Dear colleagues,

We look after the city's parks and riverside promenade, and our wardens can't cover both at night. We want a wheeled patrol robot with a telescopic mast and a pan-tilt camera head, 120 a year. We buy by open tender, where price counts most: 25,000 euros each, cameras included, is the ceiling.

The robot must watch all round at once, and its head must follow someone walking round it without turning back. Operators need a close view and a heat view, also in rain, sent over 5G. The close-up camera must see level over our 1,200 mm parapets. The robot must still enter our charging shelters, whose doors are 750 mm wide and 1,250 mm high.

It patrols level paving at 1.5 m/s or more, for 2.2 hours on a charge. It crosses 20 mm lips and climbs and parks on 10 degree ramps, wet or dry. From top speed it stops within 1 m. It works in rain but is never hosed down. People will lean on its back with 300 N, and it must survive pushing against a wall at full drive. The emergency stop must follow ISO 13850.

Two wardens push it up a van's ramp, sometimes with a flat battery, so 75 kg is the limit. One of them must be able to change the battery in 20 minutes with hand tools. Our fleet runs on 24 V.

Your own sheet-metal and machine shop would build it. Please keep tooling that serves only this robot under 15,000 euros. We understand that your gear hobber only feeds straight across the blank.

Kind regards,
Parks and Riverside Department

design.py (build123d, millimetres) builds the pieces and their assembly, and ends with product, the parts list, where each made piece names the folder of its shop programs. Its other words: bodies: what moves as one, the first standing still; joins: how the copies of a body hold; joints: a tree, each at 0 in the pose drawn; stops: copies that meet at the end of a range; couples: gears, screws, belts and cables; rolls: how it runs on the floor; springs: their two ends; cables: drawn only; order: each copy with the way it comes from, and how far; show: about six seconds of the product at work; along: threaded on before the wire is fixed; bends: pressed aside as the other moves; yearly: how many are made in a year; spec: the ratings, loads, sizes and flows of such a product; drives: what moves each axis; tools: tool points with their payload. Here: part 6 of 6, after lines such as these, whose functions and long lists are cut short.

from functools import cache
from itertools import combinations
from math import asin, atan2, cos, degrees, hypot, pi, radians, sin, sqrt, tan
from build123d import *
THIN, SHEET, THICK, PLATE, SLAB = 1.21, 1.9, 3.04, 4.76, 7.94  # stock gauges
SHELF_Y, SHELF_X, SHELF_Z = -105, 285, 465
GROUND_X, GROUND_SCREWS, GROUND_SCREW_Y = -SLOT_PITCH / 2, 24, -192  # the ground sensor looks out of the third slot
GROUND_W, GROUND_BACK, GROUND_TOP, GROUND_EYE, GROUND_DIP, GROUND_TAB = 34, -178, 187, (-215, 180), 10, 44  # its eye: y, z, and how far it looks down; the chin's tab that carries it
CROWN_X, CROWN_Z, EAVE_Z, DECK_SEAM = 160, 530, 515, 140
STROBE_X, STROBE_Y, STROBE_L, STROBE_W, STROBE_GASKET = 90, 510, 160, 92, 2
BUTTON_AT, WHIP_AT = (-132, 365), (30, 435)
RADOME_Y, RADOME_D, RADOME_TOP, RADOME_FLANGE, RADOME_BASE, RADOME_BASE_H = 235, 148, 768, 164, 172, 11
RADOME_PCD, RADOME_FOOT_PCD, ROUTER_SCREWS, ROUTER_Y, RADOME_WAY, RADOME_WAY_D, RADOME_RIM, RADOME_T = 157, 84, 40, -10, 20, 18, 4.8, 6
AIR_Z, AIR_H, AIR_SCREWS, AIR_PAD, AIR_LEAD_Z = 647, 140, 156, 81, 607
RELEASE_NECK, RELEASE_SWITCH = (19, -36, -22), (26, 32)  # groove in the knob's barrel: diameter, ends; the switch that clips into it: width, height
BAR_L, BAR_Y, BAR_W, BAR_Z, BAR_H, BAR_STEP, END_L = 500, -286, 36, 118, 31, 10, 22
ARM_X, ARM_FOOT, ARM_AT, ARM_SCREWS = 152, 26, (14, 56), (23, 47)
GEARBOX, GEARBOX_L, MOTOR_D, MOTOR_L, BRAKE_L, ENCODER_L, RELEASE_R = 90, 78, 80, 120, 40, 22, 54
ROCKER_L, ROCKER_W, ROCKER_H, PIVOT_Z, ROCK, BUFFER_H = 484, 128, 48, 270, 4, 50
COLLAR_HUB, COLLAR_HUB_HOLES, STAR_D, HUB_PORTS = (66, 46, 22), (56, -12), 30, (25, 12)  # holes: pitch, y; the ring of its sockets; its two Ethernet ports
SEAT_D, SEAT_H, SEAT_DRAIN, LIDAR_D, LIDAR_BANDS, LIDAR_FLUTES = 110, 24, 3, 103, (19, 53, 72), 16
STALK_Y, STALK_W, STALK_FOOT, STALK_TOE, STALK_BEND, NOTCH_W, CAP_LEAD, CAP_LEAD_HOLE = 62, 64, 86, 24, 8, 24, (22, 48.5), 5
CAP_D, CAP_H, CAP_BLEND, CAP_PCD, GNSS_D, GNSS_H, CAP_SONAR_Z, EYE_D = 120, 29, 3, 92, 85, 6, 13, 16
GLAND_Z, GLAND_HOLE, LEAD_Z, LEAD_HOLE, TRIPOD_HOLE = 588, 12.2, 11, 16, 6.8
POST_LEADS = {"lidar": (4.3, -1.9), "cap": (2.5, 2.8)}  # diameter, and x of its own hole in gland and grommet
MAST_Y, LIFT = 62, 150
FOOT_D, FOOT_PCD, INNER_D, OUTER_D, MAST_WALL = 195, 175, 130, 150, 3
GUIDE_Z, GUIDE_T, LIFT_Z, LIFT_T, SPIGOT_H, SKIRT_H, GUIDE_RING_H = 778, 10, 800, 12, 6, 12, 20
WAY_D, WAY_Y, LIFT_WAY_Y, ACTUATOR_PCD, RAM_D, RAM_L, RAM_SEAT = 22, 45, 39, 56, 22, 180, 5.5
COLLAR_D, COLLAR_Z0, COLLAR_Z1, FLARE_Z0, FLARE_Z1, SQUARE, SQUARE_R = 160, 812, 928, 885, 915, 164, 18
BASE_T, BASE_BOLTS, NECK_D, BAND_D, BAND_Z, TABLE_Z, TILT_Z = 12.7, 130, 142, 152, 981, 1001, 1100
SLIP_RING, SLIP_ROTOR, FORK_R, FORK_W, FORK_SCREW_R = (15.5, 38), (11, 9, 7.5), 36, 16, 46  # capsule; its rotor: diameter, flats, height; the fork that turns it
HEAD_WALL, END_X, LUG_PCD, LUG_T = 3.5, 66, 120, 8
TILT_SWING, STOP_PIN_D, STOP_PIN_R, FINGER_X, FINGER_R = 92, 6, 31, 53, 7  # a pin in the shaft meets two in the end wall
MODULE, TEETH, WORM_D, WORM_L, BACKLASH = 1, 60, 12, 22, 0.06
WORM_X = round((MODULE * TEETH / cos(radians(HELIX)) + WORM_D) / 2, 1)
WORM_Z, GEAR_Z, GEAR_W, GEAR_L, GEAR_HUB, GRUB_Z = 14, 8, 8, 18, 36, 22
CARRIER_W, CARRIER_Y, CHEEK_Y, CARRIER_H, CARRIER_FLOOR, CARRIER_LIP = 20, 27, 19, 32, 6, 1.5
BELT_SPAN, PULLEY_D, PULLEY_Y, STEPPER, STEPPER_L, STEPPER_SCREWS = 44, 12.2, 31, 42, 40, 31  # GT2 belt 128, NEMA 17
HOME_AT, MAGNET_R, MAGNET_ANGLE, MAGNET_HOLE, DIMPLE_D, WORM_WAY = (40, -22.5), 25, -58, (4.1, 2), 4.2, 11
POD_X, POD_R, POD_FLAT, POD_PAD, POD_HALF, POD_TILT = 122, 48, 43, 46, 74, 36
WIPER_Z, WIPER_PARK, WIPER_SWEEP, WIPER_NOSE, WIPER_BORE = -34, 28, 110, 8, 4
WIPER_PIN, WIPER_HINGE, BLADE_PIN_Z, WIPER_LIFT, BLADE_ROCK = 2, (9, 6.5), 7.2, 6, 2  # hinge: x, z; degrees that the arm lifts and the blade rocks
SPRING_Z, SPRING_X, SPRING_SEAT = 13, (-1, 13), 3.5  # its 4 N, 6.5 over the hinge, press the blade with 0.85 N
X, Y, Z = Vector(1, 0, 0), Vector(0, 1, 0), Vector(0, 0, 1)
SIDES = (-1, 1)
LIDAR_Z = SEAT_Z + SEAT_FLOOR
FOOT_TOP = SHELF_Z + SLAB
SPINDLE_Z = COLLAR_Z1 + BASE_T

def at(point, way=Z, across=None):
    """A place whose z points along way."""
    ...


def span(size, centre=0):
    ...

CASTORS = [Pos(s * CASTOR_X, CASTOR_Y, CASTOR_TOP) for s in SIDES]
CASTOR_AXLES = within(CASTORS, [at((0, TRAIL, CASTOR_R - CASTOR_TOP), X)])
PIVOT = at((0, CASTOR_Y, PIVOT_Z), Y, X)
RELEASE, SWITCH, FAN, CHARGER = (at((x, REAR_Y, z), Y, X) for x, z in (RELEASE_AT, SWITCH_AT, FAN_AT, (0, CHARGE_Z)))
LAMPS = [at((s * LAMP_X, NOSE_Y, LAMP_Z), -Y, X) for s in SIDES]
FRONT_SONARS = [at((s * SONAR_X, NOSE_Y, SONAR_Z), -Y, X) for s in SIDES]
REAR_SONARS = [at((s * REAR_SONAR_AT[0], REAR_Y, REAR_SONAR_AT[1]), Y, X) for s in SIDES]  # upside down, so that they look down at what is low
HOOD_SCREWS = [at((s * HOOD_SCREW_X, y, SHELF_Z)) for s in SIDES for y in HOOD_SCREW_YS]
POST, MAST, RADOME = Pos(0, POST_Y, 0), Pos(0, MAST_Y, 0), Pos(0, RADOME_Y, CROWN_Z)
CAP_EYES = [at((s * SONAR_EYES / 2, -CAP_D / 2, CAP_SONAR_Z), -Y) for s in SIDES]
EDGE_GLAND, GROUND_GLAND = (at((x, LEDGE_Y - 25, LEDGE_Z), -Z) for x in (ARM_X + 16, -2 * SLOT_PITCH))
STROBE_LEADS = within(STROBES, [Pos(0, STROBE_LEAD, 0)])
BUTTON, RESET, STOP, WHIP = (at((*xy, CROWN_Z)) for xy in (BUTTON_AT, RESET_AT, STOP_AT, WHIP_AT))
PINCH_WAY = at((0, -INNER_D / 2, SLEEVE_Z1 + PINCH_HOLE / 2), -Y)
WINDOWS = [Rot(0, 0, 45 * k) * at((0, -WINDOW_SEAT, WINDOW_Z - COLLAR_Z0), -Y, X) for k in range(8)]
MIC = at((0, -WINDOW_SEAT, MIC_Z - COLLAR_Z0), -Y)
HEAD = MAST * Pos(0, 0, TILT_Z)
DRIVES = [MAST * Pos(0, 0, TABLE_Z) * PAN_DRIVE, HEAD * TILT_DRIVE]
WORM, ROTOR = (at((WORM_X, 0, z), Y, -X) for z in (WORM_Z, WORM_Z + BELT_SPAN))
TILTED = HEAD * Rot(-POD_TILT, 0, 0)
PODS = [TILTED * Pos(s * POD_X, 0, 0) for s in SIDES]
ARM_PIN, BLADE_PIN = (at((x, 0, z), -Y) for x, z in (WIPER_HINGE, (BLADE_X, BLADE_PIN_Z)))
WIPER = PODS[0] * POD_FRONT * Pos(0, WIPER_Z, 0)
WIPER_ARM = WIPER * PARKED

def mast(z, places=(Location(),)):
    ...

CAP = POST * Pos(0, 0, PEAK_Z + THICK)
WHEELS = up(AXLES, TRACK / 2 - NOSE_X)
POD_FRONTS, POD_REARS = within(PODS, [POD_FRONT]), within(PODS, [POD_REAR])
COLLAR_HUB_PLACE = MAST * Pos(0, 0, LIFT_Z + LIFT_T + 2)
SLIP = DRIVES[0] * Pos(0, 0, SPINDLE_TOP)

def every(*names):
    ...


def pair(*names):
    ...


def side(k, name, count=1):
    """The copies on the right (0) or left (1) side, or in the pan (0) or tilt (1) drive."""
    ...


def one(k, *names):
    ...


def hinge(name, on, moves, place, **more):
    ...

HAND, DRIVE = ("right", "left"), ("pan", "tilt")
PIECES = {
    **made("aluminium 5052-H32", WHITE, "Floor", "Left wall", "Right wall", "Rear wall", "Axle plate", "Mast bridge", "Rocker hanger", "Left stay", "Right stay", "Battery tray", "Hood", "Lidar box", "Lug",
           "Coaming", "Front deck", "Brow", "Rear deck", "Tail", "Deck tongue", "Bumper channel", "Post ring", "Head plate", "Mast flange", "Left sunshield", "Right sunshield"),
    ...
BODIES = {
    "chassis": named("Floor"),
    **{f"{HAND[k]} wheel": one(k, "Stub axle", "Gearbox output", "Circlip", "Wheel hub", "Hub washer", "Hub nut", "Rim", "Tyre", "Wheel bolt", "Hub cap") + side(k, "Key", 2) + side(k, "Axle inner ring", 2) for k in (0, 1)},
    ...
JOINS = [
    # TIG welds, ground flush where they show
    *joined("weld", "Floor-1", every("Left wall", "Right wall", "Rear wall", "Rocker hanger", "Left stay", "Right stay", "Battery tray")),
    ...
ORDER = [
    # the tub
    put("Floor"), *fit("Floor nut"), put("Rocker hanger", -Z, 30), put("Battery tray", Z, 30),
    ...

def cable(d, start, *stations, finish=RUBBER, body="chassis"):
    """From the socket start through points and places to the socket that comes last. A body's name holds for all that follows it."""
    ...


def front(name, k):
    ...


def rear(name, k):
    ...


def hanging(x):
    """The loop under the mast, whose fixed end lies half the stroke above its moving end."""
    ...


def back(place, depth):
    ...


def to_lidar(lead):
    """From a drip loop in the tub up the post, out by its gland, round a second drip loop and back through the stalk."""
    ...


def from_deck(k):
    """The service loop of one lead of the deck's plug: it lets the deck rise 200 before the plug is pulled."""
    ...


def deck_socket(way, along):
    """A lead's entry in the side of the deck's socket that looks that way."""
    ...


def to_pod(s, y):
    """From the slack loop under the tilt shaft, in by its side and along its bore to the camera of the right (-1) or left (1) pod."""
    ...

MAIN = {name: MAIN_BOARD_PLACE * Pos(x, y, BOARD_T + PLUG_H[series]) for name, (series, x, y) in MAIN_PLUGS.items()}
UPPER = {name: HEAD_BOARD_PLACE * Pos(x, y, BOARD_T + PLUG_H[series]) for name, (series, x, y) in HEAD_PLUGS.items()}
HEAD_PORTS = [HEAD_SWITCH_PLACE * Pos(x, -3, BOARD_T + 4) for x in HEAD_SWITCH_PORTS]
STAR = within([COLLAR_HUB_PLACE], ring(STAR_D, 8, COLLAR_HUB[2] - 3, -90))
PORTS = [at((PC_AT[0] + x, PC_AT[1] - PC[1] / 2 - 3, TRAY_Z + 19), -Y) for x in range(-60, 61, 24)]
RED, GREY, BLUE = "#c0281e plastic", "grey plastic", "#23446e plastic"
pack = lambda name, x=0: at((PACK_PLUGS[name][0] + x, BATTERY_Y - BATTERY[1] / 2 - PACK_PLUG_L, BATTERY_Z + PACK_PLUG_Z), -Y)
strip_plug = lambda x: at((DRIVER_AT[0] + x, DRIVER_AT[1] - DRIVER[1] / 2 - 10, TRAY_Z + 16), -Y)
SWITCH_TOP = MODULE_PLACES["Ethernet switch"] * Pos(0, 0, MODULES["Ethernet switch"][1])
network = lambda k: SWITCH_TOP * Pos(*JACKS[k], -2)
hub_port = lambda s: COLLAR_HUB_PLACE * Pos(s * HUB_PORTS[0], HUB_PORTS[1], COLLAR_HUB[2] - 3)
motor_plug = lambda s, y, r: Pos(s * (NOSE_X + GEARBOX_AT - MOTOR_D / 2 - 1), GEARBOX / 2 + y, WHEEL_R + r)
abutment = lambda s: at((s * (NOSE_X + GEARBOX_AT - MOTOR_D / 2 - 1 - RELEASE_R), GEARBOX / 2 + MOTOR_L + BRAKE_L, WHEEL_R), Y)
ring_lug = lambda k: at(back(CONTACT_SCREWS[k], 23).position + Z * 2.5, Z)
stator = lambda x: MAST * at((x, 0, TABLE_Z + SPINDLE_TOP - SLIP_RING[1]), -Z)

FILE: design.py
rotor = lambda x: SLIP * at((x, SLIP_ROTOR[0] / 2 - 0.4, SLIP_ROTOR[2] - 2.3), Y)
in_pods = lambda x, y, z: (TILTED * Pos(x, y, z)).position
release = lambda x: RELEASE * at((x, 8 - RELEASE_SWITCH[1], RELEASE_NECK[1] + 0.1), -Z)
RISER, LOOP_Z, DRIP_Z = MAST_Y + WAY_Y, 325, 350

# Supply
#   24 V, 50 A: battery > fuse > main switch. The charge contacts feed the pack's own charge port, 10 A.
#   24 V drives, 40 A peak: main switch > contactor > motor driver. Without it the spring brakes hold; the knob on the rear wall pulls both off.
#   24 V control, 8.5 A: main switch > 10 A fuse > power relay > converter, and > branch fuses > main board (4 A), Ethernet switch (3 A) and each relay (1 A).
#   12 V, 10 A: converter > branch fuses > computer (5 A); > head's cameras, switch and logic (2 A); > safety relay > head's motors (3 A).
#   PoE, 30 W a port at most: Ethernet switch > lidar (8 W), router (8 W) and collar hub (21 W with its cameras and speakers).
#   5 V and 3.3 V are made on each board, for sonars, ground sensor, satellite receiver, encoders, home switches and logic.
#   On and off: the power button pulls in the power relay, and the main board then holds its coil. At the next press, or a flat pack, the board
#   lowers the mast, has the computer shut down and lets go. Then nothing draws from the pack, the contactor is out and the brakes hold.
# Drivers and inputs
#   Wheel motors, their brakes and their encoders: motor driver, one cable each; commands and the pack's data by CAN.
#   Lift: H-bridge and counter inputs of the main board. Lamps, strobes, fan, power relay: its low-side switches. Power button and the safety relay's signal: its inputs.
#   RS-485 of the main board, a socket each: body sonars and ground sensor (5 V), the lidar cap's receiver and sonar (5 V), air sensor (24 V, 0.5 A fuse), head board.
#   Pan and tilt steppers: A4988 drivers on the head board. Wiper: its H-bridge. Home switches: its inputs.
#   Ring cameras, speakers and microphone: a lead each to the collar hub, which encodes them.
#   Zoom and thermal camera: 12 V from the head board; Ethernet > head switch > slip ring > collar hub > Ethernet switch > computer and router.
# Stops. Cameras, computer and both boards stay on through all of them.
#   Stop button: its two NC contacts are the two channels of the safety relay. At once this cuts the lift's and the head's motors and opens the
#   driver's quick stop; 1 s later, at a standstill, it drops the contactor. The reset button starts it again.
#   Brake release: its two NC contacts lie in the same two channels, so the robot can't be reset or driven while its brakes are off.
#   Bumper edge: edge relay > the driver's forward inhibit, which stops the robot and still lets it back off. Lidar and sonars slow it to 0.15 m/s before anything touches.
#   Low things and steps down: the ground sensor sees the floor from 0.3 m ahead, over the bumper, and the robot drives no faster than it can stop on the floor
#   that it has seen (1 m from 2 m/s). It backs at 0.15 m/s, behind rear sonars that look 18 degrees down.
#   Pinch mat: edge relay > a contact in the lift motor's lead, bridged by a diode so that the mast can still rise.
#   Slopes: the main board's IMU limits the speed to 2 m/s up to 2 degrees, 1 m/s up to 8 and 0.3 m/s up to 13, and refuses more. The mast is up only under
#   5 degrees and 0.5 m/s. The driver brakes with 20 N m a wheel, so every quick stop ends within the relay's second with the castors down.
#   Lips and ramps, wet or dry: it takes lips nose first at 1 m/s, and never backs down more than 8 degrees.
#   Parked on a ramp, the motors hold as well as the brakes as soon as the encoders show creep: someone leaning on it at 10 degrees asks 16.8 N m a wheel.
#   At a power loss the spring brakes give 18 N m (0.54 x 30 / 0.9). Holding on 13 degrees takes 15, and 15% weak they give 15.3. The castors lift at 24.7
#   (24 on 13 degrees, and 23.2 on 5 with the mast up); 15% strong the brakes give 20.7, so the castors stay down.
# Each lead is one cable for all its cores. The plugs between the mast's runs and the slip ring's leads, and the ties at the mast bridge, the lift plate
# and the board bracket are left out
CABLES = [
    # supply
    cable(6, pack("power", 12), (135, 325, 448), (176, 298, 410), front("Fuse holder", 0), finish=RED),
    cable(6, rear("Fuse holder", 0), (196, 392, 402), back(SWITCH * Pos(5, 0, 0), 42), finish=RED),
    cable(6, back(SWITCH * Pos(-5, 0, 0), 42), (176, 392, 416), rear("Contactor", 2), finish=RED),
    cable(6, front("Contactor", 2), (155, 265, 402), (125, 150, 385), (119, 134, 352), strip_plug(16), finish=RED),
    cable(6, pack("power"), (100, 300, 439), (107, 149, 381), (109, 142, 352), strip_plug(4)),
    cable(3, rear("Contactor", 1), (134, 355, 413), rear("Control fuse", 1), finish=RED),
    cable(3, front("Control fuse", 1), (122, 282, 400), front("Power relay", 1), finish=RED),
    cable(3, front("Power relay", 0), (98, 280, 412), front("Converter", 1), finish=RED),
    cable(3, front("Power relay", 0), (90, 292, 418), (44, 288, 412), front("Branch fuses", 4), finish=RED),
    cable(2, front("Control fuse", 0), (118, 312, 408), (113, 354, 408), rear("Power relay", 1), finish=RED),
    cable(2, rear("Power relay", 0), (88, 376, 418), (-20, 378, 424), (-168, 340, 392), MAIN["hold"], finish=GREY),
    cable(3, pack("power", -12), (94, 358, 436), rear("Converter", 1)),
    cable(4, front("Converter", 0), (52, 307, 412), front("Branch fuses", 3)),
    cable(3, rear("Converter", 0), (130, 362, 425), (215, 356, 430), back(HOOD_SCREWS[2], 10), finish="green plastic"),  # bonds the body to minus
    cable(3, ring_lug(1), (-61, 492, 381), (-126, 493, 370), (-148, 452, 375), (-143, 389, 417), (-131, 361, 426), pack("charge", -5), finish=RED),
    cable(3, ring_lug(2), (-20, 497, 380), (-126, 495, 386), (-140, 462, 392), (-138, 385, 428), (-108, 350, 452), pack("charge", 5)),
    # branches
    cable(4, front("Branch fuses", 0), (4, 264, 386), (-24, 153, 372), (-32, 146, 351), PORTS[5]),
    cable(3, rear("Branch fuses", 4), (34, 373, 407), SWITCH_TOP * Pos(0, 28, 0)),
    cable(3, rear("Branch fuses", 3), (0, 374, 415), (-150, 368, 385), MAIN["supply"]),
    cable(2, rear("Branch fuses", 0), (9, 361, 395), rear("Safety relay", 3)),
    cable(2, rear("Branch fuses", 1), (-8, 362, 412), rear("Edge relay", 2)),
    cable(3, rear("Branch fuses", 2), (0, 358, 422), (-52, 360, 412), rear("Mast terminals", 1)),
    cable(3, front("Branch fuses", 2), (16, 286, 420), front("Safety relay", 4), finish=RED),
    cable(3, front("Safety relay", 3), (-30, 294, 412), (-56, 298, 398), front("Mast terminals", 1), finish=RED),
    cable(3, MAIN["head"], (-71, 346, 382), rear("Mast terminals", 0), finish=GREY),
    # stops
    cable(4, *from_deck(6), (20, 332, 462), (128, 358, 470), (150, 410, 452), release(-5), finish=GREY),
    cable(4, release(5), (157, 400, 440), (128, 366, 458), (18, 362, 446), rear("Safety relay", 4), finish=GREY),
    cable(3, *from_deck(5), (-45, 335, 452), (-18, 362, 425), rear("Safety relay", 2), finish=GREY),
    cable(2, rear("Safety relay", 1), (10, 372, 430), (120, 372, 420), rear("Contactor", 0), finish=GREY),
    cable(3, front("Safety relay", 2), (0, 270, 410), (80, 152, 372), (90, 144, 346), strip_plug(-10), finish=GREY),
    cable(2, rear("Safety relay", 0), (-53, 347, 414), (-97, 317, 382), MAIN["relay"], finish=GREY),
    cable(3, front("Edge relay", 0), (-35, 270, 405), (70, 152, 372), (82, 144, 346), strip_plug(-18), finish=GREY),
    cable(4, at((EDGE_GLAND.position.X, BAR_Y + BAR_W - SHEET, BAR_Z), Y), (170, -213, 134), EDGE_GLAND * at((0, 0, 24), -Z), EDGE_GLAND * at((0, 0, -12), -Z), (161, -137, 295), (65, 133, 408), (-36, 331, 435),
          rear("Edge relay", 0), finish=GREY),
    cable(2, MAST * at((0, -INNER_D / 2 - 0.2, PINCH_WAY.position.Z), Y), MAST * at((0, -58, PINCH_WAY.position.Z), Y), (-4, 15, 553), MAST * at((-5, -WAY_Y - 3, FOOT_TOP + 14), -Z), MAST * at((-5, -WAY_Y - 3, SHELF_Z - 10), -Z),
          (-17, 50, 424), (-30, 183, 413), (-40, 340, 424), rear("Edge relay", 1), finish=GREY),
    cable(3, *from_deck(2), (-84, 300, 432), (-112, 307, 385), MAIN["button"], finish=GREY),
    # on the rear deck, to its socket
    cable(4, back(STOP, 0), (108, 360, 506), (52, 326, 506), deck_socket(X, 15), finish=GREY),
    cable(3, back(RESET, 32), (106, 300, 482), (58, 300, 502), deck_socket(X, -5), finish=GREY),
    cable(3, back(BUTTON, 32), (-112, 365, 482), (-32, 360, 504), deck_socket(Y, -9), finish=GREY),
    *[cable(3, back(lead, -STROBE_GASKET), (s * 78, 460, 504), (s * 12, 380, 510), deck_socket(Y, 3 * s)) for s, lead in zip(SIDES, STROBE_LEADS)],
    cable(3, back(WHIP, 12), (28, 420, 500), (14, 365, 504), deck_socket(Y, 9)),
    cable(5, deck_socket(-Y, -3), RADOME * Pos(-3, RADOME_WAY, 0), RADOME * Pos(-3, RADOME_WAY + 2, 16), (-2, 263, 579), RADOME * at((0, ROUTER_Y + 18, 66), Y), finish=BLUE),
    cable(3, deck_socket(-Y, 4), RADOME * Pos(4, RADOME_WAY, 0), RADOME * Pos(4, RADOME_WAY + 2, 22), (2, 282, 593), at((0, RADOME_Y + AIR_PAD, AIR_LEAD_Z), -Y), finish=GREY),
    # Bowden cables of the brake release
    cable(5, back(RELEASE * Pos(4, 0, 0), 42), (200, 410, 385), (232, 340, 335), (205, 292, 285), (135, 250, 212), abutment(1)),
    cable(5, back(RELEASE * Pos(-4, 0, 0), 42), (190, 410, 371), (224, 349, 329), (187, 307, 293), (-53, 264, 227), abutment(-1)),
    # wheels: phases, brake, encoder
    cable(8, motor_plug(-1, 6, 40), (-134, 53, 279), (17, 75, 299), (49, 125, 331), strip_plug(-50)),
    cable(3, motor_plug(-1, MOTOR_L + 25, 36), (-140, 175, 262), (30, 135, 285), (60, 140, 322), strip_plug(-41), finish=GREY),
    cable(4, motor_plug(-1, MOTOR_L + BRAKE_L + 11, 26), (-140, 205, 258), (40, 140, 275), (68, 136, 320), strip_plug(-34), finish=GREY),
    cable(8, motor_plug(1, 6, 40), (165, 70, 305), (155, 120, 333), strip_plug(50)),
    cable(3, motor_plug(1, MOTOR_L + 25, 36), (160, 165, 280), (146, 142, 320), strip_plug(41), finish=GREY),
    cable(4, motor_plug(1, MOTOR_L + BRAKE_L + 11, 26), (155, 180, 280), (138, 138, 316), strip_plug(34), finish=GREY),
    # CAN, from the battery by the main board and the computer to the driver
    cable(3, pack("CAN"), (-76, 350, 425), MAIN["CAN"], finish=GREY),
    cable(3, MAIN["CAN"], (-78, 295, 392), (-62, 155, 378), (-60, 144, 350), PORTS[4], finish=GREY),
    cable(3, PORTS[4], (-35, 132, 335), (55, 130, 345), strip_plug(-26), finish=GREY),
    # lights, fan and sonars
    cable(3, MAIN["lamps"], (-140, 345, 385), (-195, 200, 385), (-180, -120, 300), back(LAMPS[0], 28)),
    cable(3, back(LAMPS[0], 28), (-120, -180, 275), (120, -180, 275), back(LAMPS[1], 28)),
    cable(3, *from_deck(4), (-82, 325, 432), (-122, 355, 385), MAIN["strobes"]),
    cable(2, MAIN["fan"], (-165, 400, 385), back(FAN * Pos(-20, 36, 0), SHEET + 25)),
    cable(3, MAIN["sonars"], (-120, 325, 368), (-185, 400, 355), back(REAR_SONARS[0], 20), finish=GREY),
    cable(3, back(REAR_SONARS[0], 20), (-168, 470, 342), (-144, 486, 350), (-110, 493, 355), (0, 493, 358), (110, 493, 355), (144, 486, 350), (168, 470, 342), back(REAR_SONARS[1], 20), finish=GREY),
    cable(3, back(REAR_SONARS[1], 20), (205, 400, 350), (204, 200, 350), (150, -120, 295), back(FRONT_SONARS[1], 20), finish=GREY),
    cable(3, back(FRONT_SONARS[1], 20), (70, -195, 263), (-70, -195, 263), back(FRONT_SONARS[0], 20), finish=GREY),
    cable(4, back(FRONT_SONARS[0], 20), (-96, -196, 248), GROUND_GLAND * Pos(0, 0, -12), GROUND_GLAND * Pos(0, 0, 23), (-72, -190, 164), at((GROUND_X - GROUND_W / 2, -186, 168), -X), finish=GREY),
    # network, radome and lidar
    cable(5, network(0), (25, 265, 415), (-67, 151, 386), (-87, 129, 356), PORTS[3], finish=BLUE),
    cable(3, *from_deck(0), (-80, 262, 448), (-92, 195, 410), (-108, 144, 355), PORTS[2]),
    cable(5, *from_deck(1), (0, 305, 454), (52, 335, 428), network(5), finish=BLUE),
    cable(3, *from_deck(3), (-76, 308, 430), (-94, 317, 380), MAIN["air"], finish=GREY),
    cable(POST_LEADS["lidar"][0], network(1), (62, 273, 425), (59, 160, 406), (22, -20, 390), *to_lidar("lidar"), POST * at((POST_LEADS["lidar"][1], LIDAR_D / 2, LIDAR_Z + LEAD_Z), Y)),
    cable(POST_LEADS["cap"][0], MAIN["cap"], (-141, 271, 387), (-104, 63, 399), (-30, -50, 378), *to_lidar("cap"), (6, -108, 657), (16, -103, 673), (20, -110, 695), CAP * Pos(*CAP_LEAD, -THICK - 1), CAP * Pos(*CAP_LEAD, 1), (2, -159, 729),
          CAP * at((0, 0, CAP_H - GNSS_H), -Z)),
    *[cable(2, back(CAP * eye, 11), CAP * at((eye.position.X / 2, -22, 11), Y), CAP * at((eye.position.X / 2, -8, CAP_H - GNSS_H), -Z)) for eye in CAP_EYES],
    # lift
    cable(3, MAIN["lift motor"], (-140, 302, 395), (-50, 298, 420), front("Safety relay", 0), finish=GREY),
    cable(3, front("Safety relay", 1), (-29, 285, 443), front("Edge relay", 2), finish=GREY),
    cable(4, front("Edge relay", 1), (-35, 265, 415), (0, 50, 405), Pos(4, MAST_Y - WAY_Y, SHELF_Z - 5), Pos(4, MAST_Y - WAY_Y, FOOT_TOP + 14), MAST * at((4, -21.6, FOOT_TOP + 60), (0, -1, -1)), finish=GREY),
    cable(4, MAIN["lift encoder"], (-120, 275, 395), (-25, 45, 398), Pos(-2, MAST_Y - WAY_Y + 3, SHELF_Z - 5), Pos(-2, MAST_Y - WAY_Y + 2, FOOT_TOP + 14), MAST * at((-3, -21.8, FOOT_TOP + 50), (0, -1, -1)), finish=GREY),
    # mast: two runs slide through its foot, and a hanging loop in the tub gives them the stroke
    cable(5, front("Mast terminals", 0), (-68, 267, 397), (-72, 170, 417), (-74, 127, 420), *hanging(-4), (-7, 96, 861), (1, 75, 908), MAST * Pos(-3, 0, SPINDLE_Z), stator(-3)),
    cable(5, network(2), (30, 285, 435), (-48, 169, 418), (-64, 124, 423), *hanging(4), (25, 116, 861), (22, 85, 871), hub_port(1), finish=BLUE),
    cable(4, hub_port(-1), (-12, 64, 885), MAST * Pos(3, 0, SPINDLE_Z), stator(3), body="mast", finish=BLUE),
    *[cable(3, back(window, 26), window * at((0, 1, -45), -Z), socket, body="mast") for window, socket in zip(mast(COLLAR_Z0, WINDOWS), STAR)],
    cable(1.5, back(mast(COLLAR_Z0, [MIC])[0], 6.5), (3, 14, 828), (9, 36, 845), (3, 56, 848), COLLAR_HUB_PLACE * Pos(0, 0, COLLAR_HUB[2] - 3), body="mast"),
    # head
    cable(3.5, rotor(-2), (19, 72, 1046), (21, 108, 1084), (18, 116, 1124), (11, 97, 1152), UPPER["mast"], body="head"),
    cable(3, rotor(2), (20, 69, 1048), (32, 110, 1079), (32, 119, 1117), (10, 104, 1147), HEAD_PORTS[1], body="head", finish=BLUE),
    cable(2, UPPER["switch"], (-10, 93, 1145), HEAD_PORTS[0], body="head"),
    cable(3, UPPER["pan"], (-23, 22, 1150), (-18, 18, 1112), (-10, 21, 1095), Pos(-6, MAST_Y - WORM_X, TABLE_Z + WORM_Z + BELT_SPAN + STEPPER / 2), body="head", finish=GREY),
    cable(3, UPPER["tilt"], (10, 27, 1151), (22, 22, 1119), (31, 47, 1085), at((BELT_SPAN + WORM_Z + STEPPER / 2 - END_X, MAST_Y - 4, TILT_Z - WORM_X), X), body="head", finish=GREY),
    cable(2, UPPER["home"], (26, 24, 1146), (17, 20, 1113), (-15, 28, 1088), DRIVES[0] * Pos(30, HOME_AT[1], CARRIER_H + 5), body="head", finish=GREY),
    cable(2, UPPER["home"], (43, 24, 1149), (20, 22, 1111), (-12, 37, 1090), DRIVES[1] * Pos(16, HOME_AT[1], CARRIER_H + 5), body="head", finish=GREY),
    cable(3, UPPER["zoom"], (42, 100, 1151), (45, 104, 1119), (42, 80, 1068), (37, 49, 1054), *to_pod(-1, 1.6), body="head"),
    cable(3, HEAD_PORTS[2], (23, 102, 1147), (39, 106, 1120), (38, 83, 1062), (49, 63, 1048), *to_pod(-1, -1.6), body="head", finish=BLUE),
    cable(3, UPPER["thermal"], (19, 89, 1150), (36, 93, 1115), (27, 80, 1068), (34, 63, 1052), *to_pod(1, 1.6), body="head"),
    cable(3, HEAD_PORTS[3], (45, 98, 1147), (41, 98, 1108), (28, 83, 1064), (51, 46, 1053), *to_pod(1, -1.6), body="head", finish=BLUE),
    cable(3, PODS[0] * at((25, 0, -5), (1, -2, -2)), in_pods(27.5 - POD_X, -10, -18), in_pods(23 - POD_X, -16, -29), in_pods(8 - POD_X, -25, -34), back(WIPER, 34), body="pods"),  # the wiper's cores leave the zoom camera's lead
]

product = {
    "name": "Wheeled patrol robot",
    "yearly": 120,
    "pieces": PIECES,
    "bodies": BODIES,
    "joins": JOINS,
    "joints": [
        *[hinge(f"{HAND[k]} wheel", "chassis", f"{HAND[k]} wheel", at(WHEELS[k].position, X)) for k in (0, 1)],
        hinge("rocker", "chassis", "rocker", PIVOT, range=[-ROCK, ROCK], holds_by="load"),  # the ground under the castors sets it
        *[hinge(f"{HAND[k]} swivel", "rocker", f"{HAND[k]} fork", CASTORS[k]) for k in (0, 1)],
        *[hinge(f"{HAND[k]} castor", f"{HAND[k]} fork", f"{HAND[k]} castor", CASTOR_AXLES[k]) for k in (0, 1)],
        {"name": "lift", "type": "slide", "on": "chassis", "moves": "mast", "at": [0, MAST_Y, LIFT_Z], "axis": Z, "range": [0, LIFT]},
        hinge("pan", "mast", "head", mast(TABLE_Z)[0]),  # endless, by the slip ring
        hinge("tilt", "head", "pods", HEAD * at((0, 0, 0), -X), range=[-TILT_SWING - POD_TILT, TILT_SWING - POD_TILT]),
        *[hinge(f"{DRIVE[k]} worm", "head", f"{DRIVE[k]} worm", DRIVES[k] * WORM) for k in (0, 1)],
        *[hinge(f"{DRIVE[k]} rotor", "head", f"{DRIVE[k]} rotor", DRIVES[k] * ROTOR) for k in (0, 1)],
        hinge("wiper", "pods", "wiper", WIPER, range=[-WIPER_SWEEP, 0]),
        hinge("wiper arm", "wiper", "wiper arm", WIPER_ARM * ARM_PIN, range=[0, WIPER_LIFT]),
        hinge("wiper blade", "wiper arm", "wiper blade", WIPER_ARM * BLADE_PIN, range=span(BLADE_ROCK), holds_by="load"),  # the glass rocks it until it lies flat
    ],
    "stops": [
        {"joint": "rocker", "at": ROCK, "between": ["Buffer-1", "Floor-1"]}, {"joint": "rocker", "at": -ROCK, "between": ["Buffer-2", "Floor-1"]},
        *[{"joint": "lift", "at": z, "between": ["Lift ram-1", "Lift actuator-1"]} for z in (0, LIFT)],
        *[{"joint": "tilt", "at": s * TILT_SWING - POD_TILT, "between": ["Stop finger-1", pin]} for s, pin in zip((1, -1), pair("Stop pin"))],
        {"joint": "wiper arm", "at": 0, "between": ["Wiper blade-1", "Zoom mask-1"]}, {"joint": "wiper arm", "at": WIPER_LIFT, "between": ["Wiper arm-1", "Wiper hub-1"]},
    ],
    "springs": [{"copy": "Wiper spring-1", **{end: [body, (WIPER_ARM * Pos(x, 0, SPRING_Z)).position] for end, body, x in zip(("from", "to"), ("wiper", "wiper arm"), SPRING_X)}}],
    "couples": [
        *[{"follows": f"{DRIVE[k]} worm", "drive": DRIVE[k], "ratio": TEETH, "between": one(k, "Worm", "Worm wheel")} for k in (0, 1)],
        *[{"follows": f"{DRIVE[k]} rotor", "drive": f"{DRIVE[k]} worm", "between": side(k, "Pulley", 2)[::-1], "belt": f"Belt-{k + 1}"} for k in (0, 1)],
    ],
    "drives": [
        *[{"joint": f"{HAND[k]} wheel", "by": one(k, "Gearbox", "Gearbox output"), "rated": 24, "peak": 40, "speed": 573, "brake": True} for k in (0, 1)],  # 0.89 N m x 30 x 0.9; 15 degrees ask 17
        {"joint": "lift", "by": every("Lift actuator", "Lift ram"), "rated": 300, "peak": 500, "speed": 15},
        *[{"joint": DRIVE[k], "by": one(k, "Stepper", "Stepper rotor"), "rated": 4, "peak": 8, "speed": (60, 40)[k]} for k in (0, 1)],  # 0.16 N m running, 0.32 at a crawl, x 60 x 0.43
        {"joint": "wiper", "by": every("Wiper motor", "Wiper shaft"), "rated": 0.1, "peak": 0.3, "speed": 180},  # the blade asks 0.02 wet and 0.05 dry
    ],
    "tools": [{"on": "Zoom camera-1", "at": POD_FRONTS[0].position, "payload_kg": 0}],
    "bends": [["V-ring-1", "Turntable-1"], *(["Wiper blade-1", copy] for copy in every("Zoom window", "Zoom mask", "Zoom bezel"))],
    "rolls": {"along": -Y, "wheels": [*([f"{HAND[k]} wheel", f"Tyre-{k + 1}"] for k in (0, 1)), *([f"{HAND[k]} castor", f"Castor tyre-{k + 1}"] for k in (0, 1))]},
    "cables": CABLES,
    "order": ORDER,
    "show": [
        {"move": {"roll": 700, "tilt": -POD_TILT}, "seconds": 2},
        {"move": {"lift": LIFT, "pan": -100}, "seconds": 2},
        {"move": {"pan": 100, "tilt": -POD_TILT - 25}, "seconds": 2.5},
        {"light": True, "seconds": 0.5},
        {"move": {"pan": 0, "tilt": 0, "wiper": -WIPER_SWEEP}, "seconds": 1.5},
        {"move": {"lift": 0, "wiper": 0, "roll": 0}, "seconds": 2},
    ],
    "spec": {
        "grams": 60000, "size": [624, 880, 1200], "volts": 24, "run_hours": 2.2,
        "loads": [
            {"on": "Bumper channel-1", "newtons": 400, "way": Y, "at": [ARM_X, BAR_Y, BAR_Z]},  # both drives at their peak
            {"on": "Rear deck-1", "newtons": 300, "way": -Z, "at": [CROWN_X / 2, BUTTON_AT[1], CROWN_Z]},  # someone leans on it
            *({"joint": f"{hand} wheel", "newton_metres": 40} for hand in HAND), *({"joint": drive, "newton_metres": 8} for drive in DRIVE),
        ],
    },
}
